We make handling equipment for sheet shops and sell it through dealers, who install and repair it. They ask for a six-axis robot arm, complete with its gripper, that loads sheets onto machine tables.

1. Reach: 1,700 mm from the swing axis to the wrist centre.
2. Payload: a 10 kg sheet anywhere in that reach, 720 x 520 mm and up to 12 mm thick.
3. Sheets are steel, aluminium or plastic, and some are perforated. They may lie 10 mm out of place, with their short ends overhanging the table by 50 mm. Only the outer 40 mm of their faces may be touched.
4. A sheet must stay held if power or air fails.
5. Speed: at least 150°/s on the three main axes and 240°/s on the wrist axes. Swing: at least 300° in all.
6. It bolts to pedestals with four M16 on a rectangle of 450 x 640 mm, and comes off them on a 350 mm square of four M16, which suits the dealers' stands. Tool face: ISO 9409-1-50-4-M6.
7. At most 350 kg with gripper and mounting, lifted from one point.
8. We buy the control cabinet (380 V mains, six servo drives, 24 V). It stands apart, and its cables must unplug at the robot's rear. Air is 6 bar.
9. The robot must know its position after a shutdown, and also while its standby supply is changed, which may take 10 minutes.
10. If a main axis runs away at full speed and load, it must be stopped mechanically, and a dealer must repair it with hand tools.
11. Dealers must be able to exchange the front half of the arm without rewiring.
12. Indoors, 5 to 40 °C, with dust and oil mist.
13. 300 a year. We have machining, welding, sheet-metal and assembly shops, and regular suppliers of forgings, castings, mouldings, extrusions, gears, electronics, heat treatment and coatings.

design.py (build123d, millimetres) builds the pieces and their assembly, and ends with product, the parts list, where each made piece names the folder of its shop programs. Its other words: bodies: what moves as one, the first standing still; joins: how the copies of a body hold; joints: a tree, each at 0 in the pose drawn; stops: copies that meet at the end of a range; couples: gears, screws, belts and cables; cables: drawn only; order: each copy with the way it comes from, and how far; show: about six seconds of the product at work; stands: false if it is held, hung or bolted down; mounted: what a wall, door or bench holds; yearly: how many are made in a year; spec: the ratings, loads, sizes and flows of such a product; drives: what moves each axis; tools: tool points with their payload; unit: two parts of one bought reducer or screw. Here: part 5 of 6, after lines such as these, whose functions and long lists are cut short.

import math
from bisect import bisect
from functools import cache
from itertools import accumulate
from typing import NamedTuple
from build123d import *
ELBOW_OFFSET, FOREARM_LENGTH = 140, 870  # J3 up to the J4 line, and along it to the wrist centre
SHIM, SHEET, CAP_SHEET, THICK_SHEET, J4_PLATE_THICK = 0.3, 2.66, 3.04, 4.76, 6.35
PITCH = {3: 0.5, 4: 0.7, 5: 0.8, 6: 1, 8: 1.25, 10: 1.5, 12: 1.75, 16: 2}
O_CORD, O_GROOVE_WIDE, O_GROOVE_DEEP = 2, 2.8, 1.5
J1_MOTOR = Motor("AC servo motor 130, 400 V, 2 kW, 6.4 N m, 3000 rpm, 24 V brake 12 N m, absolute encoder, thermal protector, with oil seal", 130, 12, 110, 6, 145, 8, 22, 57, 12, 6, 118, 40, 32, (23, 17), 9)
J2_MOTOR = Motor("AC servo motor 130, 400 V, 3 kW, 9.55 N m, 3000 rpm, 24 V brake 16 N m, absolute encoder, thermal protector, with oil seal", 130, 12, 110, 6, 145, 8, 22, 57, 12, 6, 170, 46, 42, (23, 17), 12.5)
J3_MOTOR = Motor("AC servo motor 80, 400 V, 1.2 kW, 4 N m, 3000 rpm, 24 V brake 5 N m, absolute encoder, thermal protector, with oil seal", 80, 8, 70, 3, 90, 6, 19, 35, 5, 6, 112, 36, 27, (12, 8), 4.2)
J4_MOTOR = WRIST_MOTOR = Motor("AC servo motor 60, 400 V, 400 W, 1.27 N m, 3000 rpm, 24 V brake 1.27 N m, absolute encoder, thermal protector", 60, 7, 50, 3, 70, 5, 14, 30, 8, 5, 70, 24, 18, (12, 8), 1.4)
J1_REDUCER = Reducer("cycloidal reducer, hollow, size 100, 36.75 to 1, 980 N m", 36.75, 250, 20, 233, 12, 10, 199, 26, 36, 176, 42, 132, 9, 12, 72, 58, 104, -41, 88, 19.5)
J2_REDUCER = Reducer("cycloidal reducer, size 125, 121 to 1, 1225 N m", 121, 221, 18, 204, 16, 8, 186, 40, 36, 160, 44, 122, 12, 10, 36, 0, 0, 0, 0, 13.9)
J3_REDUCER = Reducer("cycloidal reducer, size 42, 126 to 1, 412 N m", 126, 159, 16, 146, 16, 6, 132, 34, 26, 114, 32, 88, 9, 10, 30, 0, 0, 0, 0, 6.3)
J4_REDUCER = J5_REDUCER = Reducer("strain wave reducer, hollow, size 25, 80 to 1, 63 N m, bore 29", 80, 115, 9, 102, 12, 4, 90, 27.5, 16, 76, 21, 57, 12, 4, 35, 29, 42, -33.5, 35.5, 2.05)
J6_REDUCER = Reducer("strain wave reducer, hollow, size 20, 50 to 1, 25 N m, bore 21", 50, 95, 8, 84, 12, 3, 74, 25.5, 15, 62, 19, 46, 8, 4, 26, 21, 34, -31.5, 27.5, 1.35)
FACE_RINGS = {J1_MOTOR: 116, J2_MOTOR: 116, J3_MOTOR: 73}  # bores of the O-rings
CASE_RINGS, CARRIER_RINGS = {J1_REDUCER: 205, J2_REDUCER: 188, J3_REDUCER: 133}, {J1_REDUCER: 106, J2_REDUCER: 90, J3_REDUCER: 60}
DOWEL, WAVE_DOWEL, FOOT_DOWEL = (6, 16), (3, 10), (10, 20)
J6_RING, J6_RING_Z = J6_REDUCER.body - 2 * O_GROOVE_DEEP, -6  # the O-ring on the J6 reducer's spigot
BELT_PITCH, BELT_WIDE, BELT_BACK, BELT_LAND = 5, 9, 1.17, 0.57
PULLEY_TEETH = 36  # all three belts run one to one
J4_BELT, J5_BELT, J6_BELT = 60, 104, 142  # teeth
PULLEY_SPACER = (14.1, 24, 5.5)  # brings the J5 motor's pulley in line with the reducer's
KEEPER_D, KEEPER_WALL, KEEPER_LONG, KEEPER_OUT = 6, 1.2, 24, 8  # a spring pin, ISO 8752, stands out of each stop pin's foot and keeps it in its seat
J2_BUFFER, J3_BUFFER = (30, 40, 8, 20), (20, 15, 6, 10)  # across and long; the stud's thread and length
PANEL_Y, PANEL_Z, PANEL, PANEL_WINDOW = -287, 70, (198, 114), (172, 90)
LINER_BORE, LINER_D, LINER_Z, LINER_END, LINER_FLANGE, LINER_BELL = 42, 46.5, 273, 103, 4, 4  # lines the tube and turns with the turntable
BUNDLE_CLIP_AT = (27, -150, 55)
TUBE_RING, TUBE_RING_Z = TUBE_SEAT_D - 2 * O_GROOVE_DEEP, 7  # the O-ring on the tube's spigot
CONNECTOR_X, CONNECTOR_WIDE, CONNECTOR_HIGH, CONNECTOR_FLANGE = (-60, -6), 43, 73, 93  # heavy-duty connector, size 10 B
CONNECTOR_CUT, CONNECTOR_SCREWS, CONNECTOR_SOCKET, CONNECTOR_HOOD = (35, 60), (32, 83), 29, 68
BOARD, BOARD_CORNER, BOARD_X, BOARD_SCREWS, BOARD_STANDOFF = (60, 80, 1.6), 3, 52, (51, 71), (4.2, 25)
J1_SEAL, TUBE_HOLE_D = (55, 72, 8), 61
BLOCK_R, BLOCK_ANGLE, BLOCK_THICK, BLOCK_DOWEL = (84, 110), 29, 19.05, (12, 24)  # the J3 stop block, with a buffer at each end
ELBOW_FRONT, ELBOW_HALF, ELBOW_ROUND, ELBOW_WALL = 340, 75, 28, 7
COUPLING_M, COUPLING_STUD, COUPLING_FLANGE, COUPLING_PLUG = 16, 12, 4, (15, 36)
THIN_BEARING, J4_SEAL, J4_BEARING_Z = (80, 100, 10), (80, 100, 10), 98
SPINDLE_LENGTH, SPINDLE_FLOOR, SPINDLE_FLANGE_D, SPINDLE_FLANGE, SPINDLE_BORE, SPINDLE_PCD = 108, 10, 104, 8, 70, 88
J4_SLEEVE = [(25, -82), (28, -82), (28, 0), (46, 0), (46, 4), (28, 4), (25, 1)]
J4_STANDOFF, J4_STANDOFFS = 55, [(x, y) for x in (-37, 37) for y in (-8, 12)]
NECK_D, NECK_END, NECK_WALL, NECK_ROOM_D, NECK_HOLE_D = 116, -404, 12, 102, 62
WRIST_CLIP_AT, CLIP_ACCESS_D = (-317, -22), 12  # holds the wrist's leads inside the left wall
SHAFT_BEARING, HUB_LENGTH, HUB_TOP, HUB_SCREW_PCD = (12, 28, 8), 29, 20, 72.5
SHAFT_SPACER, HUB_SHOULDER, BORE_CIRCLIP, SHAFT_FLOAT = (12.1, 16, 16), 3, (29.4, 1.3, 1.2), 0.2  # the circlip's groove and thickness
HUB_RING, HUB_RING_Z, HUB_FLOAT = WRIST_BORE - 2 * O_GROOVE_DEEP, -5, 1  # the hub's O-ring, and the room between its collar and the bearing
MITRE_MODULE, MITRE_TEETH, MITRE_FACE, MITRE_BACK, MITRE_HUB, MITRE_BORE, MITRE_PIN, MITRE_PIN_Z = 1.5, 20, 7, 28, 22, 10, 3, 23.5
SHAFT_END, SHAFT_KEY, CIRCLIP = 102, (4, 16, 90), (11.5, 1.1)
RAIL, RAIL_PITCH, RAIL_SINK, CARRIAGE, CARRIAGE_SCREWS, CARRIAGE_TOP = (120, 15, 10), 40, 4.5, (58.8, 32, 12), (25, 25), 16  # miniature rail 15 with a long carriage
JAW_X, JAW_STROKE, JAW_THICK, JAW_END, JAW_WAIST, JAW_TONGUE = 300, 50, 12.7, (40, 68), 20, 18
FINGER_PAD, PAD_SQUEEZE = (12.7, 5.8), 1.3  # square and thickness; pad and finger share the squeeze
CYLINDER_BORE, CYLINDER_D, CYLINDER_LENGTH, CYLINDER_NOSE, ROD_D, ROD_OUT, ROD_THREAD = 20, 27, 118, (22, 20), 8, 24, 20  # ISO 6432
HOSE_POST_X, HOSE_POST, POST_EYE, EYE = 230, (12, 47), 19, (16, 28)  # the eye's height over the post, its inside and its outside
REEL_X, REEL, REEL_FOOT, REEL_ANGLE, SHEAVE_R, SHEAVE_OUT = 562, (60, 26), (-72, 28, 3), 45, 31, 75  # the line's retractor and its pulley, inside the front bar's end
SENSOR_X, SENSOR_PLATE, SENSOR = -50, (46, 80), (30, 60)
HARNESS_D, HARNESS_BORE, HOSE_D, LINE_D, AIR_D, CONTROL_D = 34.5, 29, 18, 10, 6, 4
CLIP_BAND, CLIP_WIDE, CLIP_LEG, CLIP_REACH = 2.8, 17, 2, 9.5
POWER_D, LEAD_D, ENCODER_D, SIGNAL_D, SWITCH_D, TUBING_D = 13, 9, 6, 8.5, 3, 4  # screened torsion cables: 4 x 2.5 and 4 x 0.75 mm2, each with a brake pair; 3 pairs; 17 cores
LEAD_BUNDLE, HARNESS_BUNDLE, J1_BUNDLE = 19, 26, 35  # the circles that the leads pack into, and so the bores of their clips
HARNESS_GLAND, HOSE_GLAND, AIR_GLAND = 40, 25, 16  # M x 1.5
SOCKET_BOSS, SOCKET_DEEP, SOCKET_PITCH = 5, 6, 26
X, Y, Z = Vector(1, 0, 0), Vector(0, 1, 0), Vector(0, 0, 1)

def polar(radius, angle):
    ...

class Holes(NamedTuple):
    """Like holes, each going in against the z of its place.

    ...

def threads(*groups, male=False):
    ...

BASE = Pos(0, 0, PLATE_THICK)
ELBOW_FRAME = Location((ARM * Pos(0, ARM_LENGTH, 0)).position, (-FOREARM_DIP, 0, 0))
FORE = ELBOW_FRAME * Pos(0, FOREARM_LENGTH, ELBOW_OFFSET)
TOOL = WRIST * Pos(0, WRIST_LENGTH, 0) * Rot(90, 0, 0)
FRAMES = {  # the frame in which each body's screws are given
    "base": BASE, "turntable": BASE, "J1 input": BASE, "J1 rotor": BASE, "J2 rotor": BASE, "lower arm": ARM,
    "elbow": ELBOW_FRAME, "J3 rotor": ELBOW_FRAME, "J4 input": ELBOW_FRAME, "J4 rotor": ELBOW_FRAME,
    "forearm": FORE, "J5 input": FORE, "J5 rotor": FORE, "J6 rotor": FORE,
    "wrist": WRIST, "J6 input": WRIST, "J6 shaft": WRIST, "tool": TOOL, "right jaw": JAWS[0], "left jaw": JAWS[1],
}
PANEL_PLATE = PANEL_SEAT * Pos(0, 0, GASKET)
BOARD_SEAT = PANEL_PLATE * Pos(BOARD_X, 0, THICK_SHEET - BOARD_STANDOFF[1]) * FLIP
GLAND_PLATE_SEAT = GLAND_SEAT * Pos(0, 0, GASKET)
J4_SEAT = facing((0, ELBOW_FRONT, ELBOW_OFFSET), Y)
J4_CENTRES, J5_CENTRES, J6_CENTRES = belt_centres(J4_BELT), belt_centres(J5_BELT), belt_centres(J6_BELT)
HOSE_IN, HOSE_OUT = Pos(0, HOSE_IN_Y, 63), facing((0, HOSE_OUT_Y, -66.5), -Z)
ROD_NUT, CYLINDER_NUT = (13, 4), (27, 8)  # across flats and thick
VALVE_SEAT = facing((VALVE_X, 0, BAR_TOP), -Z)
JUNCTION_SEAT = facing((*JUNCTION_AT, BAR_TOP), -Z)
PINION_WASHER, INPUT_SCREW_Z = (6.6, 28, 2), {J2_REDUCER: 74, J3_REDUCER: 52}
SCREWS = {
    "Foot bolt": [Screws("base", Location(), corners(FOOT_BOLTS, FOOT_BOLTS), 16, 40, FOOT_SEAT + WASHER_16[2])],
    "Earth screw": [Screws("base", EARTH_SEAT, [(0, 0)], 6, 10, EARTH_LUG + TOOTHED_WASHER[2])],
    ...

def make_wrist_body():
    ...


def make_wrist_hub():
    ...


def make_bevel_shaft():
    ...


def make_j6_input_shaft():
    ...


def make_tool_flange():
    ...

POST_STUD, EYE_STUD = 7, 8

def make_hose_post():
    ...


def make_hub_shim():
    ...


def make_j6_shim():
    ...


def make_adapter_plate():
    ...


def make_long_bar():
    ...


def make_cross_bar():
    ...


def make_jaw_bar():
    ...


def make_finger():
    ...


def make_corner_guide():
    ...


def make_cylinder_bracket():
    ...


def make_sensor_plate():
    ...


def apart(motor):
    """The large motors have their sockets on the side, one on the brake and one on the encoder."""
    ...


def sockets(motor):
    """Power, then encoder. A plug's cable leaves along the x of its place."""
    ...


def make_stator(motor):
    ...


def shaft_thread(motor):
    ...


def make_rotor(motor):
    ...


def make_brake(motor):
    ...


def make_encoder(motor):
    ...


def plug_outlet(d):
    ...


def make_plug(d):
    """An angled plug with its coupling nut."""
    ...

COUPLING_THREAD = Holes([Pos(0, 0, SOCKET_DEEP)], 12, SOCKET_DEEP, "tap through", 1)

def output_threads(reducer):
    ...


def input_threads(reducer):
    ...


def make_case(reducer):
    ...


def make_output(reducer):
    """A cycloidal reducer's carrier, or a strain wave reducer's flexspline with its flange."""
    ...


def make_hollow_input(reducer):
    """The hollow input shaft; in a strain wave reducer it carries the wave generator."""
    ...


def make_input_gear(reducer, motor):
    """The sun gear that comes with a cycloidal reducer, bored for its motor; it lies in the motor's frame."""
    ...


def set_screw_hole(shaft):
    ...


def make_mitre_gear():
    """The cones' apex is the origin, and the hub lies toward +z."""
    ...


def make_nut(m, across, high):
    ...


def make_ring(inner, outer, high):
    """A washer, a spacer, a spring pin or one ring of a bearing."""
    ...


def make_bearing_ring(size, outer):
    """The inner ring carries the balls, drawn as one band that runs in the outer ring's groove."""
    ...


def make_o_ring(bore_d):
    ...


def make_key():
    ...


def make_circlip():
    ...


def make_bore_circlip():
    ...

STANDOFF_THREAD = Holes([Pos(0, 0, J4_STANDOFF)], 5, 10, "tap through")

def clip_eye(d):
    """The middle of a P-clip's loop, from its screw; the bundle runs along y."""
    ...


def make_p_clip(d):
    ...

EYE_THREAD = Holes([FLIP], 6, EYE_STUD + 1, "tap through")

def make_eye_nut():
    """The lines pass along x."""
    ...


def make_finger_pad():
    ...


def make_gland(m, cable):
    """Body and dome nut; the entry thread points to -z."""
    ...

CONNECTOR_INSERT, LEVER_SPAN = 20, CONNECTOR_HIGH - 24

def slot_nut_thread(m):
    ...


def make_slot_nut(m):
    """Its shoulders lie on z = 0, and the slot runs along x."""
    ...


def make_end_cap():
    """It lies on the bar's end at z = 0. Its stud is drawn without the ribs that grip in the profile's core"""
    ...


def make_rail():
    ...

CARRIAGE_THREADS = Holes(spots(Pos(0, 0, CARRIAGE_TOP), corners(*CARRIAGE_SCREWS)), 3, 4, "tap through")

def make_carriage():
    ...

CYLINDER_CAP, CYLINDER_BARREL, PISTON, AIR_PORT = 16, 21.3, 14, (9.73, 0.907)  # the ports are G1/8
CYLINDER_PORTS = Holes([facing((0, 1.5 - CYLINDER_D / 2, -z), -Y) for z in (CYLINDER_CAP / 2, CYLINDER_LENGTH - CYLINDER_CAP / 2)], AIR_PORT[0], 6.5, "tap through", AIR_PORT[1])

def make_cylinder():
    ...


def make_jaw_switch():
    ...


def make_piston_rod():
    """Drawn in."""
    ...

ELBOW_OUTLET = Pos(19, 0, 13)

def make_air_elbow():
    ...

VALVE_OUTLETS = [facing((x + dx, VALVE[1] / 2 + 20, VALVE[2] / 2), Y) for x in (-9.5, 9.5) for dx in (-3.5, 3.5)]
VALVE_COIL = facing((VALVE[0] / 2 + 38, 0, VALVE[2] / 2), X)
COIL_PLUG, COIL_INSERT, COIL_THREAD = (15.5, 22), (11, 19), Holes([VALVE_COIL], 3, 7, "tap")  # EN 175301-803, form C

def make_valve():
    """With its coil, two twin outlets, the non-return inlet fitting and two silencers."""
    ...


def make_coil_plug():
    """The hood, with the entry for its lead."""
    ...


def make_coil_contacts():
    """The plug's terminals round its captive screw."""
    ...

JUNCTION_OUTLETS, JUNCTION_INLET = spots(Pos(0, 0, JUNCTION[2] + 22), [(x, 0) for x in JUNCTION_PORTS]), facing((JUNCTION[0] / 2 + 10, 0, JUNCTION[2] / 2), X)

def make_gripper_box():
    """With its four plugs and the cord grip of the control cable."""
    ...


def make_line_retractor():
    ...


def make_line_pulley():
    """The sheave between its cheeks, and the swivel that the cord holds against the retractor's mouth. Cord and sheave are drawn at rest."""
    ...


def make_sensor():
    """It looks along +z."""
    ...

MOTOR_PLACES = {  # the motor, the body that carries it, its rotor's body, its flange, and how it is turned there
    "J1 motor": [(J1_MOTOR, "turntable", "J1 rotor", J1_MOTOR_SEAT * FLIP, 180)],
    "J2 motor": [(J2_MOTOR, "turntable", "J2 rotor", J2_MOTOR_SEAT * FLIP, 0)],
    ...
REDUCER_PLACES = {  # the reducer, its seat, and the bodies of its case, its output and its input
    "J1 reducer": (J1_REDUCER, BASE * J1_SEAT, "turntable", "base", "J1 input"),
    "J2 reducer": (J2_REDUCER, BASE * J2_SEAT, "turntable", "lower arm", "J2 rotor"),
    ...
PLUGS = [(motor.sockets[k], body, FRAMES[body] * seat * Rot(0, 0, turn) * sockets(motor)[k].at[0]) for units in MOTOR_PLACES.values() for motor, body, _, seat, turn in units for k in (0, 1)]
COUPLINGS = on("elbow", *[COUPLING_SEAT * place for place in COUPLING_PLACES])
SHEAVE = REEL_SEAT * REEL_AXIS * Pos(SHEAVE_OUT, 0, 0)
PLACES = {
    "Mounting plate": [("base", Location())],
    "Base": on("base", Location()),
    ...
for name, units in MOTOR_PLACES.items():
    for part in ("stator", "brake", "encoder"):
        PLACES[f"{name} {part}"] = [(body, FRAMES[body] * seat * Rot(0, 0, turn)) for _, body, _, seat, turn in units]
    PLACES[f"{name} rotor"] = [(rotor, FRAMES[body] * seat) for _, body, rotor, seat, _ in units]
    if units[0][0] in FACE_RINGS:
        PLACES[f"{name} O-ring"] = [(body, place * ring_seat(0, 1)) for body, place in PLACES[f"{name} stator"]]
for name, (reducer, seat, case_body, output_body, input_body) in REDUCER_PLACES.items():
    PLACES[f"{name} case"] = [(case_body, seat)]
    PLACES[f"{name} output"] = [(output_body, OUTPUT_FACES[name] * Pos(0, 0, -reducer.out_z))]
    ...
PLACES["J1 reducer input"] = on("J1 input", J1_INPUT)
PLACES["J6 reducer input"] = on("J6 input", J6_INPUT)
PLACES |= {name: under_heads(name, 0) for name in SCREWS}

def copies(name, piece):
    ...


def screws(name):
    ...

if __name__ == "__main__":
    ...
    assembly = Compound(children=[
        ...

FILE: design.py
        *copies("Air line gland", make_gland(AIR_GLAND, LINE_D + 0.5)),  # Air line gland
        *copies("Wrist body", make_wrist_body()),  # Wrist body
        *copies("Wrist hub", make_wrist_hub()),  # Wrist hub
        *copies("Hub shim", make_hub_shim()),  # Hub shim
        *copies("Hub O-ring", make_o_ring(HUB_RING)),  # Hub O-ring
        *copies("J6 shim", make_j6_shim()),  # J6 shim
        *copies("J6 O-ring", make_o_ring(J6_RING)),  # J6 O-ring
        *copies("Shaft bearing outer ring", make_bearing_ring(SHAFT_BEARING, True)),  # Shaft bearing outer ring
        *copies("Shaft bearing inner ring", make_bearing_ring(SHAFT_BEARING, False)),  # Shaft bearing inner ring
        *copies("Bevel shaft", make_bevel_shaft()),  # Bevel shaft
        *copies("Bearing spacer", make_ring(*SHAFT_SPACER)),  # Bearing spacer
        *copies("Bore circlip", make_bore_circlip()),  # Bore circlip
        *copies("Circlip", make_circlip()),  # Circlip
        *copies("Shaft key", make_key()),  # Shaft key
        *copies("Mitre gear", make_mitre_gear()),  # Mitre gear
        *copies("Spring pin", make_ring(MITRE_PIN - 1.2, MITRE_PIN, MITRE_HUB - 2)),  # Spring pin
        *copies("J6 input shaft", make_j6_input_shaft()),  # J6 input shaft
        *copies("Tool flange", make_tool_flange()),  # Tool flange
        *copies("Adapter plate", make_adapter_plate()),  # Adapter plate
        *copies("Long bar", make_long_bar()),  # Long bar
        *copies("Cross bar", make_cross_bar()),  # Cross bar
        *copies("End cap", make_end_cap()),  # End cap
        *copies("Slot nut M5", make_slot_nut(5)),  # Slot nut M5
        *copies("Slot nut M6", make_slot_nut(6)),  # Slot nut M6
        *copies("Slot nut M3", make_slot_nut(3)),  # Slot nut M3
        *copies("Rail", make_rail()),  # Rail
        *copies("Carriage", make_carriage()),  # Carriage
        *copies("Jaw bar", make_jaw_bar()),  # Jaw bar
        *copies("Finger", make_finger()),  # Finger
        *copies("Finger pad", make_finger_pad()),  # Finger pad
        *copies("Corner guide", make_corner_guide()),  # Corner guide
        *copies("Cylinder bracket", make_cylinder_bracket()),  # Cylinder bracket
        *copies("Cylinder", make_cylinder()),  # Cylinder
        *copies("Jaw switch", make_jaw_switch()),  # Jaw switch
        *copies("Cylinder nut", make_nut(CYLINDER_NOSE[0], *CYLINDER_NUT)),  # Cylinder nut
        *copies("Piston rod", make_piston_rod()),  # Piston rod
        *copies("Rod nut", make_nut(ROD_D, *ROD_NUT)),  # Rod nut
        *copies("Air elbow", make_air_elbow()),  # Air elbow
        *copies("Valve", make_valve()),  # Valve
        *copies("Coil plug", make_coil_plug()),  # Coil plug
        *copies("Coil contacts", make_coil_contacts()),  # Coil contacts
        *copies("Hose post", make_hose_post()),  # Hose post
        *copies("Eye nut", make_eye_nut()),  # Eye nut
        *copies("Line clip", make_p_clip(LINE_D)),  # Line clip
        *copies("Line retractor", make_line_retractor()),  # Line retractor
        *copies("Line pulley", make_line_pulley()),  # Line pulley
        *copies("Gripper box", make_gripper_box()),  # Gripper box
        *copies("Sensor plate", make_sensor_plate()),  # Sensor plate
        *copies("Sheet sensor", make_sensor()),  # Sheet sensor
        *copies("Sensor nut", make_nut(SENSOR[0], 36, 5)),  # Sensor nut
        *copies("Power plug", make_plug(23)),  # Power plug
        *copies("Encoder plug", make_plug(17)),  # Encoder plug
        *copies("Small plug", make_plug(12)),  # Small plug
        *copies("Small encoder plug", make_plug(8)),  # Small encoder plug
        *copies("J1 motor stator", make_stator(J1_MOTOR)),  # J1 motor stator
        *copies("J1 motor brake", make_brake(J1_MOTOR)),  # J1 motor brake
        *copies("J1 motor encoder", make_encoder(J1_MOTOR)),  # J1 motor encoder
        *copies("J1 motor rotor", make_rotor(J1_MOTOR)),  # J1 motor rotor
        *copies("J1 motor O-ring", make_o_ring(FACE_RINGS[J1_MOTOR])),  # J1 motor O-ring
        *copies("J2 motor stator", make_stator(J2_MOTOR)),  # J2 motor stator
        *copies("J2 motor brake", make_brake(J2_MOTOR)),  # J2 motor brake
        *copies("J2 motor encoder", make_encoder(J2_MOTOR)),  # J2 motor encoder
        *copies("J2 motor rotor", make_rotor(J2_MOTOR)),  # J2 motor rotor
        *copies("J2 motor O-ring", make_o_ring(FACE_RINGS[J2_MOTOR])),  # J2 motor O-ring
        *copies("J3 motor stator", make_stator(J3_MOTOR)),  # J3 motor stator
        *copies("J3 motor brake", make_brake(J3_MOTOR)),  # J3 motor brake
        *copies("J3 motor encoder", make_encoder(J3_MOTOR)),  # J3 motor encoder
        *copies("J3 motor rotor", make_rotor(J3_MOTOR)),  # J3 motor rotor
        *copies("J3 motor O-ring", make_o_ring(FACE_RINGS[J3_MOTOR])),  # J3 motor O-ring
        *copies("J4 motor stator", make_stator(J4_MOTOR)),  # J4 motor stator
        *copies("J4 motor brake", make_brake(J4_MOTOR)),  # J4 motor brake
        *copies("J4 motor encoder", make_encoder(J4_MOTOR)),  # J4 motor encoder
        *copies("J4 motor rotor", make_rotor(J4_MOTOR)),  # J4 motor rotor
        *copies("Wrist motor stator", make_stator(WRIST_MOTOR)),  # Wrist motor stator
        *copies("Wrist motor brake", make_brake(WRIST_MOTOR)),  # Wrist motor brake
        *copies("Wrist motor encoder", make_encoder(WRIST_MOTOR)),  # Wrist motor encoder
        *copies("Wrist motor rotor", make_rotor(WRIST_MOTOR)),  # Wrist motor rotor
        *copies("J1 reducer case", make_case(J1_REDUCER)),  # J1 reducer case
        *copies("J1 reducer output", make_output(J1_REDUCER)),  # J1 reducer output
        *copies("J1 reducer case O-ring", make_o_ring(CASE_RINGS[J1_REDUCER])),  # J1 reducer case O-ring
        *copies("J1 reducer output O-ring", make_o_ring(CARRIER_RINGS[J1_REDUCER])),  # J1 reducer output O-ring
        *copies("J1 reducer input", make_hollow_input(J1_REDUCER)),  # J1 reducer input
        *copies("J2 reducer case", make_case(J2_REDUCER)),  # J2 reducer case
        *copies("J2 reducer output", make_output(J2_REDUCER)),  # J2 reducer output
        *copies("J2 reducer case O-ring", make_o_ring(CASE_RINGS[J2_REDUCER])),  # J2 reducer case O-ring
        *copies("J2 reducer output O-ring", make_o_ring(CARRIER_RINGS[J2_REDUCER])),  # J2 reducer output O-ring
        *copies("J2 reducer input", make_input_gear(J2_REDUCER, J2_MOTOR)),  # J2 reducer input
        *copies("J3 reducer case", make_case(J3_REDUCER)),  # J3 reducer case
        *copies("J3 reducer output", make_output(J3_REDUCER)),  # J3 reducer output
        *copies("J3 reducer case O-ring", make_o_ring(CASE_RINGS[J3_REDUCER])),  # J3 reducer case O-ring
        *copies("J3 reducer output O-ring", make_o_ring(CARRIER_RINGS[J3_REDUCER])),  # J3 reducer output O-ring
        *copies("J3 reducer input", make_input_gear(J3_REDUCER, J3_MOTOR)),  # J3 reducer input
        *copies("J4 reducer case", make_case(J4_REDUCER)),  # J4 reducer case
        *copies("J4 reducer output", make_output(J4_REDUCER)),  # J4 reducer output
        *copies("J4 reducer input", make_hollow_input(J4_REDUCER)),  # J4 reducer input
        *copies("J5 reducer case", make_case(J5_REDUCER)),  # J5 reducer case
        *copies("J5 reducer output", make_output(J5_REDUCER)),  # J5 reducer output
        *copies("J5 reducer input", make_hollow_input(J5_REDUCER)),  # J5 reducer input
        *copies("J6 reducer case", make_case(J6_REDUCER)),  # J6 reducer case
        *copies("J6 reducer output", make_output(J6_REDUCER)),  # J6 reducer output
        *copies("J6 reducer input", make_hollow_input(J6_REDUCER)),  # J6 reducer input
        *screws("Foot bolt"),  # Foot bolt
        *screws("Earth screw"),  # Earth screw
        *screws("J1 carrier screw"),  # J1 carrier screw
        *screws("Cable tube screw"),  # Cable tube screw
        *screws("Connector plate screw"),  # Connector plate screw
        *screws("Connector screw"),  # Connector screw
        *screws("Board screw"),  # Board screw
        *screws("Stop post screw"),  # Stop post screw
        *screws("Bundle clip screw"),  # Bundle clip screw
        *screws("Battery door screw"),  # Battery door screw
        *screws("Liner screw"),  # Liner screw
        *screws("J1 case screw"),  # J1 case screw
        *screws("Centre gear screw"),  # Centre gear screw
        *screws("Pinion screw, thread lock"),  # Pinion screw, thread lock
        *screws("J1 motor screw"),  # J1 motor screw
        *screws("J2 case screw"),  # J2 case screw
        *screws("J2 motor screw"),  # J2 motor screw
        *screws("J2 input screw"),  # J2 input screw
        *screws("Turntable clip screw"),  # Turntable clip screw
        *screws("J2 carrier screw"),  # J2 carrier screw
        *screws("J3 carrier screw"),  # J3 carrier screw
        *screws("Hub cover screw"),  # Hub cover screw
        *screws("Head cover screw"),  # Head cover screw
        *screws("Stop block screw"),  # Stop block screw
        *screws("Arm clip screw"),  # Arm clip screw
        *screws("J3 case screw"),  # J3 case screw
        *screws("J3 motor screw"),  # J3 motor screw
        *screws("J3 input screw"),  # J3 input screw
        *screws("J3 cover screw"),  # J3 cover screw
        *screws("Gland plate screw"),  # Gland plate screw
        *screws("Hatch screw"),  # Hatch screw
        *screws("Coupling bracket screw"),  # Coupling bracket screw
        *screws("Elbow clip screw"),  # Elbow clip screw
        *screws("Loop clip screw"),  # Loop clip screw
        *screws("J4 housing screw"),  # J4 housing screw
        *screws("J4 case screw"),  # J4 case screw
        *screws("J4 plate screw"),  # J4 plate screw
        *screws("J4 motor screw"),  # J4 motor screw
        *screws("J4 pulley screw"),  # J4 pulley screw
        *screws("J4 output screw"),  # J4 output screw
        *screws("Sleeve screw"),  # Sleeve screw
        *screws("Neck screw"),  # Neck screw
        *screws("Fork cover screw"),  # Fork cover screw
        *screws("J5 case screw"),  # J5 case screw
        *screws("Wrist clip screw"),  # Wrist clip screw
        *screws("Motor plate screw"),  # Motor plate screw
        *screws("Wrist motor screw"),  # Wrist motor screw
        *screws("Side cover screw"),  # Side cover screw
        *screws("J5 pulley screw"),  # J5 pulley screw
        *screws("J5 output screw"),  # J5 output screw
        *screws("Wrist hub screw"),  # Wrist hub screw
        *screws("J6 case screw"),  # J6 case screw
        *screws("J6 shaft screw"),  # J6 shaft screw
        *screws("Flange screw"),  # Flange screw
        *screws("Adapter screw"),  # Adapter screw
        *screws("Frame screw"),  # Frame screw
        *screws("Bar screw"),  # Bar screw
        *screws("Rail screw"),  # Rail screw
        *screws("Bracket screw, thread lock"),  # Bracket screw, thread lock
        *screws("Valve screw"),  # Valve screw
        *screws("Line clip screw"),  # Line clip screw
        *screws("Box screw"),  # Box screw
        *screws("Retractor screw"),  # Retractor screw
        *screws("Sensor plate screw"),  # Sensor plate screw
        *screws("Carriage screw"),  # Carriage screw
        *screws("Finger screw"),  # Finger screw
        *screws("Corner guide screw"),  # Corner guide screw
    ])


# ================================================================ the product
ORANGE, BLACK, STEEL, DARK_STEEL, ZINC, RUBBER = "#e0603a paint", "black paint", "ground steel", "blackened steel", "zinc steel", "black rubber"
MADE = {  # material and finish: pieces
    ("cast iron", ORANGE): ["Base"],
    ("ductile iron", ORANGE): ["Turntable", "Lower arm"],
    # The foundry delivers all but the covers in T6: 8 h at 540 C, quenched in hot water, aged 5 h at 160 C; yield 180 MPa, 75 HB or more
    ("aluminium A356", ORANGE): ["Elbow housing", "J3 motor cover", "J4 housing", "Forearm", "Right cover", "Left cover", "Wrist body"],
    ("mild steel S235", "#e4e8e2 paint"): ["Mounting plate"],
    ("mild steel S235", ORANGE): ["Connector plate", "Hub cover", "Head cover", "Gland plate", "Hatch cover", "Fork cover", "Battery door"],
    ("mild steel S235", DARK_STEEL): ["Stop block", "Stop bar", "Stop post", "Hose post"],
    ("mild steel S235", ZINC): ["J4 motor plate", "Wrist motor plate", "Coupling bracket", "Cylinder bracket", "Sensor plate", "Corner guide"],
    ("stainless steel 304", STEEL): ["Hub shim", "J6 shim"],
    ("steel C45", STEEL): ["Cable tube", "J4 spindle", "Bevel shaft", "J6 input shaft"],
    ("steel C45", DARK_STEEL): ["J1 stop pin", "J2 stop pin", "Stop pin"],
    ("steel C45", ORANGE): ["Tool flange"],
    ("case-hardening steel 16MnCr5", STEEL): ["Centre gear", "Pinion"],
    ("aluminium 6061-T6", "aluminium"): ["J4 pulley", "J5 pulley", "Wrist hub", "Adapter plate", "Jaw bar", "Finger"],
    ("aluminium 6063-T6", "aluminium"): ["Long bar", "Cross bar"],
    ("PA12", "black plastic"): ["Tube liner"],
    ("acetal (POM)", "white plastic"): ["J4 sleeve"],
    ("rubber NBR", RUBBER): ["Connector gasket", "Battery door gasket", "J3 cover gasket", "Hatch gasket", "Gland gasket", "Side gasket", "Fork gasket", "Buffer"],
    ("FR4", "green plastic"): ["Battery board"],
}


def male(d, length, pitch=0, top=0):
    return threads(Holes([Pos(0, 0, top)], d, length, "tap", pitch), male=True)


def female(d, length, pitch=0):
    return threads(Holes([Pos(0, 0, length)], d, length, "tap", pitch))


def bought(name, material, finish, grams, thread_list=None, **more):
    return {"bought": name, "material": material, "finish": finish, "grams": round(grams, 1), **({"threads": thread_list} if thread_list else {}), **more}


def gland(m, cable, grams):
    return bought(f"gland M{m} x 1.5 for a {cable} mm conduit, nylon, IP67", "PA6", "black plastic", grams, male(m, 9, 1.5))


def plug(d, kind, grams):
    return bought(f"angled M{d} {kind} plug, keyed", "zinc", "dark grey paint", grams, male(d, SOCKET_DEEP, 1))


def belt(teeth):
    return bought(f"timing belt HTD 5M, {BELT_WIDE} wide, {teeth * BELT_PITCH} long, {teeth} teeth", "rubber", RUBBER, 0.18 * teeth, flexible=True)


def flanged_pulley(shaft):
    return bought(f"timing pulley HTD 5M, {PULLEY_TEETH} teeth, {BELT_WIDE} mm belt, bore {shaft}, keyway", "aluminium", "aluminium", 88, threads(set_screw_hole(shaft)))


def clip(d, what, grams):
    return bought(f"cushioned clip for a {d} mm {what}, M6", "zinc steel", RUBBER, grams)


def coupling(kind, finish):
    """The socket and the plug of a lead that parts in the elbow."""
    socket_threads = male(COUPLING_M, COUPLING_STUD, 1.5) + male(COUPLING_THREAD.d, SOCKET_DEEP, 1, COUPLING_FLANGE + SOCKET_DEEP)
    return bought(f"bulkhead socket M12, {kind}, with M{COUPLING_M} x 1.5 thread", "brass", "nickel", 18, socket_threads), bought(f"straight plug M12, {kind}", "brass", finish, 16, threads(COUPLING_THREAD))


def rubber_buffer(size, grams):
    return bought("rubber buffer {} x {}, with one stud M{} x {}".format(*size), "steel and rubber", RUBBER, grams, male(*size[2:]))


def shaft_seal(size, grams):
    return bought("rotary shaft seal {} x {} x {}, type A, nbr".format(*size), "rubber", RUBBER, grams)


def o_ring(bore_d):
    return {"bought": f"ORING {bore_d}x{O_CORD}", "material": "rubber NBR", "finish": RUBBER}


COIL_CONNECTOR = "coil plug form C, 24 V, with lamp and suppressor"
RETRACTOR = f"spring cord retractor, 15 N, 0.6 m, with a swivel pulley for a {LINE_D} mm line"
BEARING = "ball bearing 6001-2RS C3, {} x {} x {}".format(*SHAFT_BEARING)
CONNECTOR = "heavy-duty connector 10 B, bulkhead housing and hood, 400 V, with earth contact; inserts 6 x 40 A and 12 x 10 A for the motors, or 42 x 10 A for the signals"
SMALL_POWER = "M-coded, 5 poles and earth, 630 V, 8 A"
THIN = "sealed ball bearing 61816-2RS C3, {} x {} x {}, 15 kN".format(*THIN_BEARING)
GUIDE = f"profile rail and carriage miniature 15, long carriage, rail {RAIL[0]} long, 6.37 kN"
AIR_CYLINDER = f"round air cylinder {CYLINDER_BORE} x {JAW_STROKE}, double acting, 188 N at 6 bar, with a sprung end lock that holds 215 N when drawn in, and a 24 V reed switch on a band clip"

PIECES = {name: {"folder": name.lower().replace(" ", "_"), "material": material, "finish": finish} for (material, finish), names in MADE.items() for name in names}
PIECES |= {name: {"bought": f"{first.standard} M{first.m}x{first.length}", "finish": DARK_STEEL} for name, (first, *_) in SCREWS.items()}
PIECES |= {
    "Connector socket": bought(CONNECTOR, "aluminium A380", "#8a918d paint", 160),
    "Connector hood": bought(CONNECTOR, "aluminium A380", "#8a918d paint", 220),
    "Board standoff": {"bought": f"STANDOFF M3x{BOARD_STANDOFF[1]}", "finish": ZINC},
    "Foot washer": {"bought": "ISO7089 M16", "finish": DARK_STEEL},
    "Pinion washer": bought("shaft end washer {} x {} x {}".format(*PINION_WASHER), "steel", DARK_STEEL, 9),
    "Foot dowel": {"bought": "ISO2338 {}x{}".format(*FOOT_DOWEL)},
    "Wrist dowel": {"bought": "ISO2338 {}x{}".format(*WAVE_DOWEL)},
    "Pulley spacer": bought(f"spacer ring with keyway for a {WRIST_MOTOR.shaft} mm shaft, {PULLEY_SPACER[1]} x {PULLEY_SPACER[2]}, steel", "steel", ZINC, 12),
    "J2 buffer": rubber_buffer(J2_BUFFER, 50),
    "Elbow buffer": rubber_buffer(J3_BUFFER, 11),
    "Block dowel": {"bought": "ISO2338 {}x{}".format(*BLOCK_DOWEL)},
    "Earth lock washer": bought("toothed lock washer DIN 6798 A for M6, zinc-plated", "steel", ZINC, 0.4),
    "Earth lug": bought("ring terminal M6 for 10 mm2, tinned copper", "copper", ZINC, 4),
    "Finger pad": bought("self-adhesive rubber bumper, {} square, {} high".format(*FINGER_PAD), "rubber", RUBBER, 0.9),
    "Tube O-ring": o_ring(round(TUBE_RING)),
    "Hub O-ring": o_ring(round(HUB_RING)),
    "J6 O-ring": o_ring(round(J6_RING)),
    "Tube seal": shaft_seal(J1_SEAL, 30),
    "Spindle seal": shaft_seal(J4_SEAL, 60),
    "Grease nipple": bought("straight grease nipple with M10 x 1 thread", "zinc steel", ZINC, 6.1, male(10, 5.5, 1)),
    "Grease plug": bought("taper screw plug DIN906 M10x1, steel, hexagon socket 5", "mild steel S235", DARK_STEEL, 3.9, male(10, 8, 1)),
    "Access plug": bought("taper screw plug DIN906 M10x1, steel, hexagon socket 5", "mild steel S235", ORANGE, 3.9, male(10, 8, 1)),
    "Harness clip": clip(HARNESS_D, "conduit", 22),
    "Harness lead clip": clip(HARNESS_BUNDLE, "bundle", 18),
    "Bundle clip": clip(J1_BUNDLE, "bundle", 22),
    "Lead clip": clip(LEAD_BUNDLE, "bundle", 15),
    "Line clip": clip(LINE_D, "bundle", 10),
    "Hose clip": bought(f"cushioned clip for an {HOSE_D} mm conduit, M6", "zinc steel", RUBBER, 15),
    "Harness gland": bought(f"gland M{HARNESS_GLAND} x 1.5 for a corrugated conduit of {HARNESS_D} mm with a {HARNESS_BORE} mm bore, nylon, IP67", "PA6", "black plastic", 38, male(HARNESS_GLAND, 9, 1.5)),
    "Gland locknut": bought(f"gland locknut M{HARNESS_GLAND} x 1.5, nylon", "PA6", "black plastic", 6, female(HARNESS_GLAND, 6, 1.5)),
    "Hose gland": gland(HOSE_GLAND, HOSE_D, 18),
    "Air line gland": gland(AIR_GLAND, LINE_D, 8),
    "Eye nut": bought("eye nut M6, nylon, smooth ring with a 16 mm eye", "PA6", "black plastic", 3.4, threads(EYE_THREAD)),
    "Dowel": {"bought": "ISO2338 {}x{}".format(*DOWEL)},
    "J4 standoff": bought(f"male-female hexagon standoff M5 x {J4_STANDOFF} + 8, 8 across flats, steel", "steel", ZINC, 23, male(5, 8) + threads(STANDOFF_THREAD)),
    "J4 belt": belt(J4_BELT),
    "J5 belt": belt(J5_BELT),
    "J6 belt": belt(J6_BELT),
    "Motor pulley": flanged_pulley(WRIST_MOTOR.shaft),
    "Shaft pulley": flanged_pulley(SHAFT_BEARING[0]),
    "Set screw": {"bought": "ISO4026 M4x6", "finish": DARK_STEEL},
    "Thin bearing outer ring": bought(THIN, "bearing steel", STEEL, 70),
    "Thin bearing inner ring": bought(THIN, "bearing steel", STEEL, 82),
    "Shaft bearing outer ring": bought(BEARING, "bearing steel", STEEL, 12),
    "Shaft bearing inner ring": bought(BEARING, "bearing steel", STEEL, 10),
    "Circlip": bought("shaft circlip DIN 471 12 x 1, groove {} x {}".format(*CIRCLIP), "spring steel", DARK_STEEL, 0.5, flexible=True),
    "Bore circlip": bought("bore circlip DIN 472 28 x 1.2, groove {} x {}".format(*BORE_CIRCLIP), "spring steel", DARK_STEEL, 1.8, flexible=True),
    "Bearing spacer": bought("spacer sleeve {} x {} x {}, steel, ground faces".format(*SHAFT_SPACER), "steel", STEEL, 11),
    "Shaft key": bought("round-ended key 4 x 4 x 16", "steel C45", STEEL, 1.9),
    "Mitre gear": bought(f"hardened mitre gear, module {MITRE_MODULE}, {MITRE_TEETH} teeth, bore {MITRE_BORE}", "hardened steel", DARK_STEEL, 48),
    "Keeper pin": bought(f"slotted spring pin ISO 8752 {KEEPER_D} x {KEEPER_LONG}, heavy duty", "spring steel", DARK_STEEL, 3.2),
    "Spring pin": bought(f"slotted spring pin ISO 8752 {MITRE_PIN} x {MITRE_HUB - 2}, heavy duty", "spring steel", DARK_STEEL, 0.7),
    "End cap": bought("end cap for profile 30 x 30, slot 8, with a ribbed stud", "PA6-GF30", "grey plastic", 3),
    "Slot nut M6": bought("hammer nut for profile 30, slot 8, M6, steel", "mild steel", ZINC, 3.3, threads(slot_nut_thread(6))),
    "Slot nut M5": bought("hammer nut for profile 30, slot 8, M5, steel", "mild steel", ZINC, 3.6, threads(slot_nut_thread(5))),
    "Slot nut M3": bought("hammer nut for profile 30, slot 8, M3, steel", "mild steel", ZINC, 4, threads(slot_nut_thread(3))),
    "Rail": bought(GUIDE, "bearing steel", STEEL, 127),
    "Carriage": bought(GUIDE, "bearing steel", STEEL, 92, threads(CARRIAGE_THREADS)),
    "Cylinder": bought(AIR_CYLINDER, "stainless steel 304 and aluminium", "aluminium", 156, male(*CYLINDER_NOSE, 1.5, CYLINDER_NOSE[1]) + threads(CYLINDER_PORTS)),
    "Piston rod": bought(AIR_CYLINDER, "stainless steel", "chrome", 65, male(ROD_D, ROD_THREAD, top=ROD_OUT + ROD_THREAD)),
    "Jaw switch": bought(AIR_CYLINDER, "stainless steel", "black plastic", 8),
    "Cylinder nut": bought(f"cylinder nose nut M{CYLINDER_NOSE[0]} x 1.5, zinc-plated", "steel", ZINC, 17, female(CYLINDER_NOSE[0], CYLINDER_NUT[1], 1.5)),
    "Rod nut": {"bought": f"ISO4035 M{ROD_D}", "finish": ZINC},
    "Air elbow": bought(f"push-in elbow with G1/8 thread for {TUBING_D} mm tubing", "brass", "black plastic", 10, male(AIR_PORT[0], 5.5, AIR_PORT[1])),
    "Line retractor": bought(RETRACTOR, "PA6", "black plastic", 130),
    "Line pulley": bought(RETRACTOR, "PA6", "black plastic", 45),
    "Gripper box": bought("sensor and actuator terminal box, 4 x M8, 24 V, 2 A, with its plugs and a cord grip", "brass and PA6", "black plastic", 60),
    "Valve": bought("pneumatic solenoid valve 5/2, G1/8, 24 V DC, 3 W, with push-in fittings, a non-return valve in the inlet and throttling silencers", "aluminium", "dark grey paint", 170, threads(COIL_THREAD)),
    "Coil plug": bought(COIL_CONNECTOR, "PA6", "black plastic", 4),
    "Coil contacts": bought(COIL_CONNECTOR, "brass", "brass", 8, male(COIL_THREAD.d, COIL_THREAD.depth - 2)),
    "Sheet sensor": bought("ultrasonic sheet sensor M30 x 1.5, 24 V, 400 mm", "brass", "dark grey paint", 130, male(SENSOR[0], SENSOR[1], 1.5, SENSOR[1] / 2)),
    "Sensor nut": bought("sensor nut M30 x 1.5", "brass", "nickel", 17, female(SENSOR[0], 5, 1.5)),
    "Power plug": plug(23, "power and brake, 630 V, 30 A,", 110),
    "Encoder plug": plug(17, "encoder", 55),
    "Small plug": plug(12, f"power and brake, {SMALL_POWER},", 20),
    "Small encoder plug": plug(8, "encoder, A-coded, 8 poles,", 9),
}
PIECES["Wrist power socket"], PIECES["Wrist power plug"] = coupling(SMALL_POWER, "orange plastic")
PIECES["Wrist signal socket"], PIECES["Wrist signal plug"] = coupling("A-coded, 17 poles, 30 V, 1.5 A", "green plastic")
PIECES["J5 pulley"]["folder"] = PIECES["J4 pulley"]["folder"]
for name, ((motor, *_), *_) in MOTOR_PLACES.items():
    grams = 1000 * motor.kg
    PIECES[f"{name} stator"] = bought(motor.name, "aluminium and electrical steel", BLACK, 0.55 * grams)
    PIECES[f"{name} rotor"] = bought(motor.name, "steel", STEEL, 0.24 * grams, threads(shaft_thread(motor)) * (motor in FACE_RINGS))
    PIECES[f"{name} brake"] = bought(motor.name, "steel", BLACK, 0.16 * grams, threads(*sockets(motor)[: apart(motor)]))
    PIECES[f"{name} encoder"] = bought(motor.name, "aluminium", BLACK, 0.05 * grams, threads(*sockets(motor)[apart(motor) :]))
    if motor in FACE_RINGS:
        PIECES[f"{name} O-ring"] = o_ring(FACE_RINGS[motor])
for name, (reducer, *_) in REDUCER_PLACES.items():
    grams, share = 1000 * reducer.kg, 0.04 if reducer in CASE_RINGS else 0.18
    PIECES[f"{name} case"] = bought(reducer.name, "steel", ORANGE if reducer in (J3_REDUCER, J6_REDUCER) else DARK_STEEL, (0.42 + share / 2) * grams)
    PIECES[f"{name} output"] = bought(reducer.name, "steel", STEEL, (0.58 - 1.5 * share) * grams, threads(output_threads(reducer)))
    PIECES[f"{name} input"] = bought(reducer.name, "steel", STEEL, share * grams, threads(input_threads(reducer)) if reducer.bore else None)
    if reducer in CASE_RINGS:
        PIECES[f"{name} case O-ring"], PIECES[f"{name} output O-ring"] = o_ring(CASE_RINGS[reducer]), o_ring(CARRIER_RINGS[reducer])
PIECES["Hose post"]["threads"] = male(5, POST_STUD - 2 * PITCH[5], top=-2 * PITCH[5]) + male(6, EYE_STUD - 2 * PITCH[6], top=HOSE_POST[1] + EYE_STUD)


def named(*names):
    """All copies of these pieces; a name that ends in its number stands for that one copy."""
    return [copy for name in names for copy in ([f"{name}-{k + 1}" for k in range(len(PLACES[name]))] if name in PLACES else [name])]


def place_of(copy):
    name, number = copy.rsplit("-", 1)
    return PLACES[name][int(number) - 1][1]


def axis_of(place):
    return place.z_axis.direction


def listed(vector):
    return [round(v, 5) + 0.0 for v in vector]


def hinge(name, parent, child, place, limits=None):
    return {"name": name, "type": "hinge", "on": parent, "moves": child, "at": listed(place.position), "axis": listed(axis_of(place)), **({"range": limits} if limits else {})}


def put(names, travel=60, way=1, along=None):
    """The copies come down their own z axis, or up it with way = -1."""
    names = [names] if isinstance(names, str) else names
    copy_names = named(*names)
    return {"put": copy_names, "from": listed((along or axis_of(place_of(copy_names[0]))) * way), "travel": travel}


def fit(*names, travel=60):
    """Each piece in turn; copies that face the same way go in together."""
    steps = []
    for name in names:
        ways = {}
        for copy in named(name):
            ways.setdefault(tuple(round(v, 3) + 0.0 for v in axis_of(place_of(copy))), []).append(copy)
        steps += [put(together, travel) for together in ways.values()]
    return steps


def some(name, first, last):
    return [f"{name}-{k}" for k in range(first, last + 1)]


def group(name, steps, along, travel):
    return [{"group": name, "steps": steps}, {"put": [f"@{name}"], "from": listed(along), "travel": travel}]


def unit(name, number=1):
    return [f"{name} {part}-{number}" for part in (("stator", "rotor", "brake", "encoder") if name in MOTOR_PLACES else ("case", "output", "input"))]


def sealed_reducer(name, dowel):
    return [{"put": unit(name)}, put(f"{name} case O-ring", 80, -1), put(f"{name} output O-ring", 20), put(dowel, 20)]


def sealed_motor(name, steps, along, travel):
    """Its O-ring goes into the casting's groove first."""
    return [put(f"{name} O-ring", travel, along=along), *group(name, [{"put": unit(name)}, *steps], along, travel)]


def kept_pin(copy, k, travel):
    """A stop pin gets its spring pin on the bench, and is then driven home in its seat."""
    return group(f"stop pin {k}", [{"put": [copy]}, put(f"Keeper pin-{k}", 30, -1)], axis_of(place_of(copy)), travel)


def small_plugs(k):
    return put([f"Small plug-{k}", f"Small encoder plug-{k}"], 20)


def belt_motor(name, number, plate, screw_names, k):
    """Motor k of the three that drive belts, on its plate, with its pulley and plugs."""
    spacer = [put("Pulley spacer", 30)] * (k == 2)
    return [{"put": unit(name, number)}, put(plate, 45), put(screw_names, 150), *spacer, put(f"Motor pulley-{k}", 40), put(f"Set screw-{k}", 20), small_plugs(k + 1)]


def wound(name):
    # A belt is an endless loop that is slipped over its pulleys before the motor's plate is screwed down
    return {"put": named(name), "in_place": "wound"}


def jaw(k):
    """Rails, cylinder and jaw of one side."""
    pair, out = (2 * k - 1, 2 * k), X if k == 1 else -X
    drive = [{"put": [f"Cylinder-{k}", f"Piston rod-{k}", f"Jaw switch-{k}"]}, put(some("Air elbow", *pair), 20), put(f"Cylinder bracket-{k}", 90, along=out), put(f"Cylinder nut-{k}", 80), put(f"Rod nut-{k}", 20, -1)]
    fingers = [
        {"put": [f"Jaw bar-{k}"]}, put(some("Finger", *pair), 40, along=Z), put(some("Finger screw", 4 * k - 3, 4 * k), 30), put(some("Finger pad", *pair), 50),
        put(some("Corner guide", *pair), 70), put(some("Corner guide screw", 4 * k - 3, 4 * k), 20),
    ]
    return [
        put(some("Rail", *pair), 30), put(some("Rail screw", 6 * k - 5, 6 * k), 20), put(some("Carriage", *pair), 100, along=out),
        *group(f"cylinder {k}", drive, -Z, 80), put(some("Bracket screw, thread lock", *pair), 80), *group(f"jaw {k}", fingers, out, 400), put(some("Carriage screw", 8 * k - 7, 8 * k), 30),
    ]


FORWARD = axis_of(ELBOW_FRAME * J4_SEAT)
TURNTABLE_STEPS = [
    {"put": named("Turntable")}, put("Tube seal", 100),
    *group("J1 reducer", [*sealed_reducer("J1 reducer", "Dowel-4"), *fit("Centre gear", "Centre gear screw")], -Z, 120), *fit("J1 case screw"),
]
BASE_STEPS = [
    {"put": named("Base")}, *fit("Stop post", "Stop bar", "Stop post screw"), put("Buffer"), *kept_pin("J1 stop pin-1", 1, 140), put("Grease plug-8"),
    *group("turntable", TURNTABLE_STEPS, Z, 100), *fit("J1 carrier screw", travel=180), *group("cable tube", [{"put": named("Cable tube")}, put("Tube O-ring", 170)], -Z, 300), *fit("Cable tube screw", travel=140),
    put("Tube liner", 380), *fit("Liner screw", "Bundle clip", "Bundle clip screw", *some("Lead clip", 1, 2), "Harness lead clip", *some("Turntable clip screw", 3, 5), travel=100),
]
# The hoods belong to the cabinet's cables and are latched on last, on site; here each goes in with its socket
PANEL_STEPS = [{"put": named("Connector plate")}, put("Board standoff", 30, -1), put("Battery board", way=-1), *fit("Board screw", "Battery door gasket", "Battery door", "Battery door screw"), *[put([f"Connector socket-{k}", f"Connector hood-{k}"]) for k in (1, 2)], *fit("Connector screw", travel=120)]
BLOCK_STEPS = [{"put": named("Stop block")}, put("Block dowel", 20, -1), *fit("Elbow buffer", travel=20)]
ARM_STEPS = [{"put": named("Lower arm")}, put(some("Grease plug", 9, 10), 130), *kept_pin("J2 stop pin-1", 2, 110), *group("stop block", BLOCK_STEPS, -X, 30), *fit("Stop block screw")]
J4_STEPS = [
    {"put": named("J4 housing")}, put(["Thin bearing outer ring-1", "Thin bearing inner ring-1"], 40), put("Spindle seal", 30, -1), put(some("Dowel", 1, 2), 20, -1),
    put(unit("J4 reducer"), 60, -1), *fit("J4 case screw"), put("Wrist dowel-1", 130), put("J4 spindle", 130), *fit("J4 output screw", travel=130), put("J4 sleeve", 200), *fit("Sleeve screw", travel=120),
    *fit("J4 pulley", "J4 pulley screw", "J4 standoff"), *group("J4 motor", belt_motor("J4 motor", 1, "J4 motor plate", "J4 motor screw", 1), -FORWARD, 60), wound("J4 belt"), *fit("J4 plate screw", travel=180),
]
ELBOW_STEPS = [
    {"put": named("Elbow housing")}, *kept_pin("Stop pin-1", 3, 100), *kept_pin("Stop pin-2", 4, 100), *fit("Grease nipple-3", "Grease plug-3"), put(some("Grease plug", 4, 7), 120),
    *group("J3 reducer", sealed_reducer("J3 reducer", "Dowel-6"), X, 90), *fit("J3 case screw"),
    *sealed_motor("J3 motor", [small_plugs(1)], -X, 160), *fit("J3 motor screw", travel=220), *fit("J3 input screw", travel=80),
]
HATCH_STEPS = [{"put": named("Coupling bracket")}, *fit("Wrist signal socket", "Wrist power socket", "Wrist signal plug", "Wrist power plug", "Hatch cover", "Coupling bracket screw", travel=30)]
J6_STEPS = [{"put": unit("J6 reducer")}, put("Wrist dowel-3", 20), put("J6 shim", 50, -1), put("J6 O-ring", 50, -1), *fit("J6 input shaft", "J6 shaft screw"), put("Mitre gear-2", 30, -1), put("Spring pin-2", 30)]
SHAFT_STEPS = [{"put": named("Bevel shaft")}, put(["Shaft bearing outer ring-1", "Shaft bearing inner ring-1"], 70), put("Bearing spacer"), put(["Shaft bearing outer ring-2", "Shaft bearing inner ring-2"]), put("Circlip", 40)]
HUB_STEPS = [
    {"put": named("Wrist hub")}, put("Hub shim", 30, -1), put("Hub O-ring", 20, -1), *group("bevel shaft", SHAFT_STEPS, -X, 90), put("Bore circlip", 40, -1),
    put("Mitre gear-1", 30, -1), put("Spring pin-1", 30), *fit("Shaft key", "Shaft pulley", "Set screw-4"),
]
GRIPPER_STEPS = [
    {"put": named("Cross bar")}, put(some("Slot nut M5", 1, 8), 400, along=Y), put("Adapter plate"), put("Dowel-3", 20), *fit("Frame screw", "Valve", "Valve screw", "Line clip-1", "Line clip screw-1"), put(["Coil plug", "Coil contacts"], 7),
    *[put(f"Long bar-{k}", along=Y, way=way) for k, way in ((1, -1), (2, 1))], *fit("Bar screw"), put(["Slot nut M3", "Slot nut M6", *some("Slot nut M5", 9, 13)], 1300, along=X),
    *fit("Gripper box", "Box screw", "Line clip-2", "Line clip screw-2"), put(["Line retractor", "Line pulley"], 30), *fit("Retractor screw", "End cap", travel=25),
]
ORDER = [
    {"put": named("Mounting plate")}, put("Foot dowel", 20), *group("base", BASE_STEPS, Z, 60), *fit("Connector gasket"),
    *[{"put": [f"{name}-{k}" for k in pair], "path": [[0, 0, 50], [x, 0, 0]]} for name in ("Foot washer", "Foot bolt") for pair, x in (((1, 4), -200), ((2, 3), 200))],
    *group("connector plate", PANEL_STEPS, -Y, 60), *fit("Connector plate screw", "Earth lug", "Earth lock washer", "Earth screw", "Grease nipple-1", "Grease plug-1"),
    *sealed_motor("J1 motor", fit("Pinion", "Pinion washer", "Pinion screw, thread lock"), Z, 120), *fit("J1 motor screw", travel=220),
    *group("J2 reducer", sealed_reducer("J2 reducer", "Dowel-5"), X, 120), *fit("J2 case screw", "Grease nipple-2", "Grease plug-2", travel=80),
    *sealed_motor("J2 motor", [], -X, 100), *fit("J2 motor screw", travel=300), *fit("J2 input screw", travel=80), *fit("Power plug", "Encoder plug", travel=12),
    *fit("J2 buffer", travel=30),
    *group("lower arm", ARM_STEPS, X, 60), *fit("J2 carrier screw", travel=170), *fit("Hub cover", "Hub cover screw", travel=80),
    *group("elbow", ELBOW_STEPS, -X, 60), *fit("J3 carrier screw", "Head cover", "Head cover screw", travel=80),
    *group("J4 unit", J4_STEPS, FORWARD, 240), *fit("J4 housing screw", travel=160), *fit("Access plug", travel=20),
    put("Forearm", along=FORWARD), *fit("Neck screw", travel=500),
    {"put": ["Lead clip-3"], "path": [[8, 0, 0], listed(FORWARD * (-J6_CENTRES - WRIST_CLIP_AT[0])), [-80, 0, 0]]}, *fit("Wrist clip screw", travel=160), *fit("Fork gasket", "Fork cover", "Fork cover screw", travel=200),
    put("Wrist body", 160, along=FORWARD), *fit("Grease nipple-4", "Grease plug-11", travel=15), *group("J5 reducer", [{"put": unit("J5 reducer")}, put("Wrist dowel-2", 20)], -X, 60), *fit("J5 case screw"), *fit("J5 output screw", travel=130),
    *group("J6 unit", J6_STEPS, -Z, 100), *fit("J6 case screw"), put(["Thin bearing outer ring-2", "Thin bearing inner ring-2"], 30),
    *group("wrist hub", HUB_STEPS, X, 80), *fit("Wrist hub screw", "J5 pulley", "J5 pulley screw"),
    *[step for k, out in ((1, -X), (2, X)) for step in group(f"J{k + 4} motor", belt_motor("Wrist motor", k, f"Wrist motor plate-{k}", some("Wrist motor screw", 4 * k - 3, 4 * k), k + 1), out, 140)],
    wound("J5 belt"), wound("J6 belt"), *fit("Motor plate screw"),
    *fit("Gland gasket"), *group("harness gland", [{"put": named("Gland plate")}, *fit("Harness gland", "Gland locknut")], X, 40), *fit("Gland plate screw", "Hose gland", "Air line gland"),
    {"put": ["Lead clip-4"], "path": [[10, 0, 0], listed(axis_of(ELBOW_FRAME) * 26), [140, 0, 0]]}, *fit("Loop clip screw", travel=160),
    *fit("Hatch gasket"), *group("hatch", HATCH_STEPS, X, 60), *fit("Hatch screw", "Harness clip", "Hose clip", *some("Turntable clip screw", 1, 2), "Arm clip screw", "Elbow clip screw"),
    *fit("J3 cover gasket", "J3 motor cover", "J3 cover screw", travel=150), put("Side gasket-1"), put("Side gasket-2", way=-1), *fit("Right cover", "Left cover", "Side cover screw"),
    put("Tool flange", 30, -1), *fit("Flange screw"),
    *group("gripper frame", GRIPPER_STEPS, -Z, 40), *fit("Adapter screw"), *jaw(1), *jaw(2), *fit("Hose post", "Eye nut"),
    *group("sensor", [{"put": named("Sensor plate")}, *fit("Sheet sensor", "Sensor nut")], -Z, 80), *fit("Sensor plate screw"),
]


def via(body, at, way, frame=None):
    """A point of a cable and its direction there, in the body's frame or in the one given."""
    place = frame or FRAMES[body]
    start = (place * Pos(at)).position
    return [body, listed(start), listed(((place * Pos(Vector(at) + Vector(way))).position - start).normalized())]


def in_clip(copy, d, way=1, at=(0, 0)):
    """In a clip's eye, at (x, z) from its middle."""
    body = PLACES[copy.rsplit("-", 1)[0]][int(copy.rsplit("-", 1)[1]) - 1][0]
    return via(body, (at[0], 0, at[1]), Y * way, place_of(copy) * clip_eye(d))


def into(body, place, way=-X):
    return via(body, (0, 0, 0), way, place)


def into_plug(k):
    d, body, place = PLUGS[k]
    return into(body, place * plug_outlet(d))


def into_coil_plug():
    return via("tool", (VALVE_SEAT * VALVE_COIL * Pos(0, 0, COIL_PLUG[1] / 2)).position + Y * COIL_INSERT[0] / 2, -Y)


def cable(d, *through, finish=RUBBER):
    return {"d": d, "finish": finish, "through": list(through)}


def at_insert(connector, x, z, way=-Z):
    return via("base", (CONNECTOR_X[connector] + x, z, THICK_SHEET - CONNECTOR_INSERT), way, BASE * PANEL_PLATE)


def up_the_tube(connector, x, y):
    """From a connector's insert through the clip under the deck, and up the J1 liner at (x, y)."""
    bend = BUNDLE_CLIP_AT[2] - J1_BUNDLE / 2 - CLIP_BAND - y
    return [
        at_insert(connector, x, -(1 + 0.2 * connector) * y - 12), in_clip("Bundle clip-1", J1_BUNDLE, -1, (x, y)), via("base", (x, y + bend - LINER_END, bend), Y),
        via("base", (x, y, LINER_END), Z), via("turntable", (x, y, LINER_Z), Z),
    ]


def in_harness(d, angle):
    """Six of the harness's leads lie round the signal lead."""
    return polar(0 if d == SIGNAL_D else (SIGNAL_D + d) / 2, angle)


def into_harness(d, connector, at, angle, *between):
    """One of the seven leads that go on in the conduit: its place in the J1 liner, and its place among them."""
    ends = (("Harness lead clip-1", HARNESS_BUNDLE), ("Harness clip-1", HARNESS_D))
    return cable(d, *up_the_tube(connector, *at), *between, *[in_clip(copy, size, -1, in_harness(d, angle)) for copy, size in ends])


def from_gland(d, angle):
    return via("elbow", (*in_harness(d, angle), -6), -Z, ELBOW_FRAME * GLAND_PLATE_SEAT)


def at_coupling(k, z, at=(0, 0)):
    return via("elbow", (*at, z), Z, COUPLINGS[k][1])


def to_the_wrist(k, at, in_plug, before, after):
    """From a coupling's plug through the clip in the elbow, in a loop to the J4 line, and through the sleeve; `at` is its place in the bundle."""
    (x, z), mouth = at, ELBOW_FRONT + J4_REDUCER.out_z + SPINDLE_FLOOR + J4_SLEEVE[0][1]
    return [
        at_coupling(k, COUPLING_FLANGE + COUPLING_PLUG[1], in_plug), *before, in_clip("Lead clip-4", LEAD_BUNDLE, 1, (z, -x)), *after,
        via("elbow", (x, mouth - 40, ELBOW_OFFSET + z), Y), via("forearm", (x, 0, z), Y, FORE * Pos(0, mouth - FOREARM_LENGTH + 100, 0)),
        via("forearm", (x - 6, NECK_END + 5, z - 2), (-0.2, 1, 0)), in_clip("Lead clip-3", LEAD_BUNDLE, 1, (-z, x)),
    ]


def at_outlet(x, z):
    return via("forearm", (x, 0, z), Z, FORE * HOSE_OUT)


def on_sheave(angle):
    x, y = polar(SHEAVE_R, angle)
    return via("tool", (x, y, 0), (-y, x, 0), TOOL * SHEAVE)


def from_box(port):
    return via("tool", (0, 0, 0), Z, TOOL * JUNCTION_SEAT * JUNCTION_OUTLETS[port])


def to_cylinder(outlet, elbow, *between):
    return cable(TUBING_D, into("tool", TOOL * VALVE_SEAT * VALVE_OUTLETS[outlet], Z), *between, into("tool", place_of(f"Air elbow-{elbow}") * ELBOW_OUTLET), finish="blue plastic")


# Supply, all from the controller's cabinet through the two connectors on the base, the left one for the motors and the right one for the signals:
#   motor power: six servo drives on a 540 V bus, from 380 V mains. Peak currents: 18 A (J1) and 25 A (J2) on 40 A pins, 2.5 mm2 cores and 30 A plugs;
#     7 A (J3) and 4 A (J4, J5, J6) on 10 A pins, 0.75 mm2 cores and 8 A plugs
#   brakes: 24 V, 4 A in all, one relay output each, by the signal connector into the motors' power leads; the two-channel stop circuit drops drives and brakes
#   encoders: 5 V, 1 A, with one serial pair each to its drive, which also reports the motor's thermal protector; 3.6 V from the battery board keeps their counts
#   gripper: 24 V, 1 A for the valve's coil (one output), the sheet sensor (one input) and the two jaw switches in series (one input), all by the gripper's box;
#     the arm lifts only when both jaws are shut and so locked. Air at 6 bar. Without current the valve's spring shuts the jaws,
#     and without air the non-return valve and the cylinders' end locks keep them shut
#   earth: a core in each power lead to its motor's frame, and a 10 mm2 lead to the screw on the foot
# All leads are torsion cables for 360 degrees a metre each way. They twist between two clips that grip them: over 0.46 m or more at J1, and 0.65 m at J4.
# The leads fill 50 % of the J1 liner, 56 % of the harness's conduit and 40 % of the J4 sleeve. The wrist's leads part at the hatch;
# those of its two encoders and of the gripper are moulded into one plug, which is the last to be drawn through the sleeve.
# The hose holds the air line. Its arch over the forearm is 800 long, and J4's whole range asks 705.
# Air line and control cable go on in one sleeve, which slides in the eye and runs round the retractor's pulley. The cord keeps it taut above the jaws
# with 7 N and lets the pulley travel up to the eye. That pays out 750 mm, all that the whole ranges of J5 and J6 ask.
CABLES = [
    *[cable(20, via("base", (x, 0, THICK_SHEET + CONNECTOR_SOCKET + CONNECTOR_HOOD + 24), Z, BASE * PANEL_PLATE), via("base", (x, PANEL_Y - 330, 0), -Y)) for x in CONNECTOR_X],
    cable(CONTROL_D, via("base", (-26, 0, -3), -X, BASE * BOARD_SEAT), via("base", (11, -262, 75), (-0.5, 1, 0.6)), via("base", (-6, -256, 89), (-1, -0.5, 0.6)), at_insert(1, -10, 24, Z)),
    cable(
        POWER_D, *up_the_tube(0, -8.9, -6.4), via("turntable", (-3, -21, 309), (0.4, -1, 1)), via("turntable", (5, -53, 323), (0.1, -1, 0.1)), in_clip("Lead clip-1", LEAD_BUNDLE, -1, (-3, 0)),
        via("turntable", (-36, -108, 327), (-1, -0.2, 0.2)), via("turntable", (-69, -108, 343), (-1, 0.2, 1)), into_plug(0),
    ),
    cable(
        ENCODER_D, *up_the_tube(1, -3.3, -14), via("turntable", (-10, -31, 315), (0.3, -0.2, 1)), via("turntable", (12, -64, 334), (0.3, -1, -0.3)), in_clip("Lead clip-1", LEAD_BUNDLE, -1, (6.5, 0)),
        via("turntable", (-12, -110, 338), (-0.5, -0.4, 1)), via("turntable", (-33, -86, 431), (-0.6, 0.4, 1)), into_plug(1),
    ),
    cable(
        POWER_D, *up_the_tube(0, -8.7, 6.6), via("turntable", (-18, 40, 324), (-0.2, 1, 0.4)), via("turntable", (-31, 82, 321), (-0.4, 1, -0.6)), in_clip("Lead clip-2", LEAD_BUNDLE, -1, (-3, 0)),
        via("turntable", (-106, 135, 319), (-1, 0.5, 0.4)), into_plug(2),
    ),
    cable(
        ENCODER_D, *up_the_tube(1, -2.8, 14.1), via("turntable", (-21, 50, 309), (-0.6, 1, 0.2)), in_clip("Lead clip-2", LEAD_BUNDLE, -1, (6.5, 0)), via("turntable", (-140, 121, 304), (-1, 0.2, -0.5)),
        via("turntable", (-223, 124, 231), (-1, -0.5, 0)), via("turntable", (-249, 87, 312), (0.2, 0.1, 1)), into_plug(3),
    ),
    into_harness(LEAD_D, 0, (2.2, 8.5), 67, via("turntable", (28, -25, 333), (0.8, -1, 0.7))),
    into_harness(LEAD_D, 0, (11, 6.8), 5, via("turntable", (35, -25, 326), (0.8, -1, 0.6))),
    into_harness(LEAD_D, 0, (11.1, -6.7), 247, via("turntable", (41, -49, 325), (0.8, -1, 0.4))),
    into_harness(LEAD_D, 0, (4, -12.3), 185, via("turntable", (21, -37, 319), (0.8, -1, 0.8))),
    into_harness(ENCODER_D, 1, (14.4, 0.1), 306, via("turntable", (53, -52, 329), (0.8, -1, 0.3))),
    into_harness(ENCODER_D, 1, (-1.8, 0), 126, via("turntable", (23, -36, 329), (0.8, -1, 0.7))),

    into_harness(SIGNAL_D, 1, (5.4, 0), 0, via("turntable", (37, -43, 332), (0.8, -1, 0.4))),
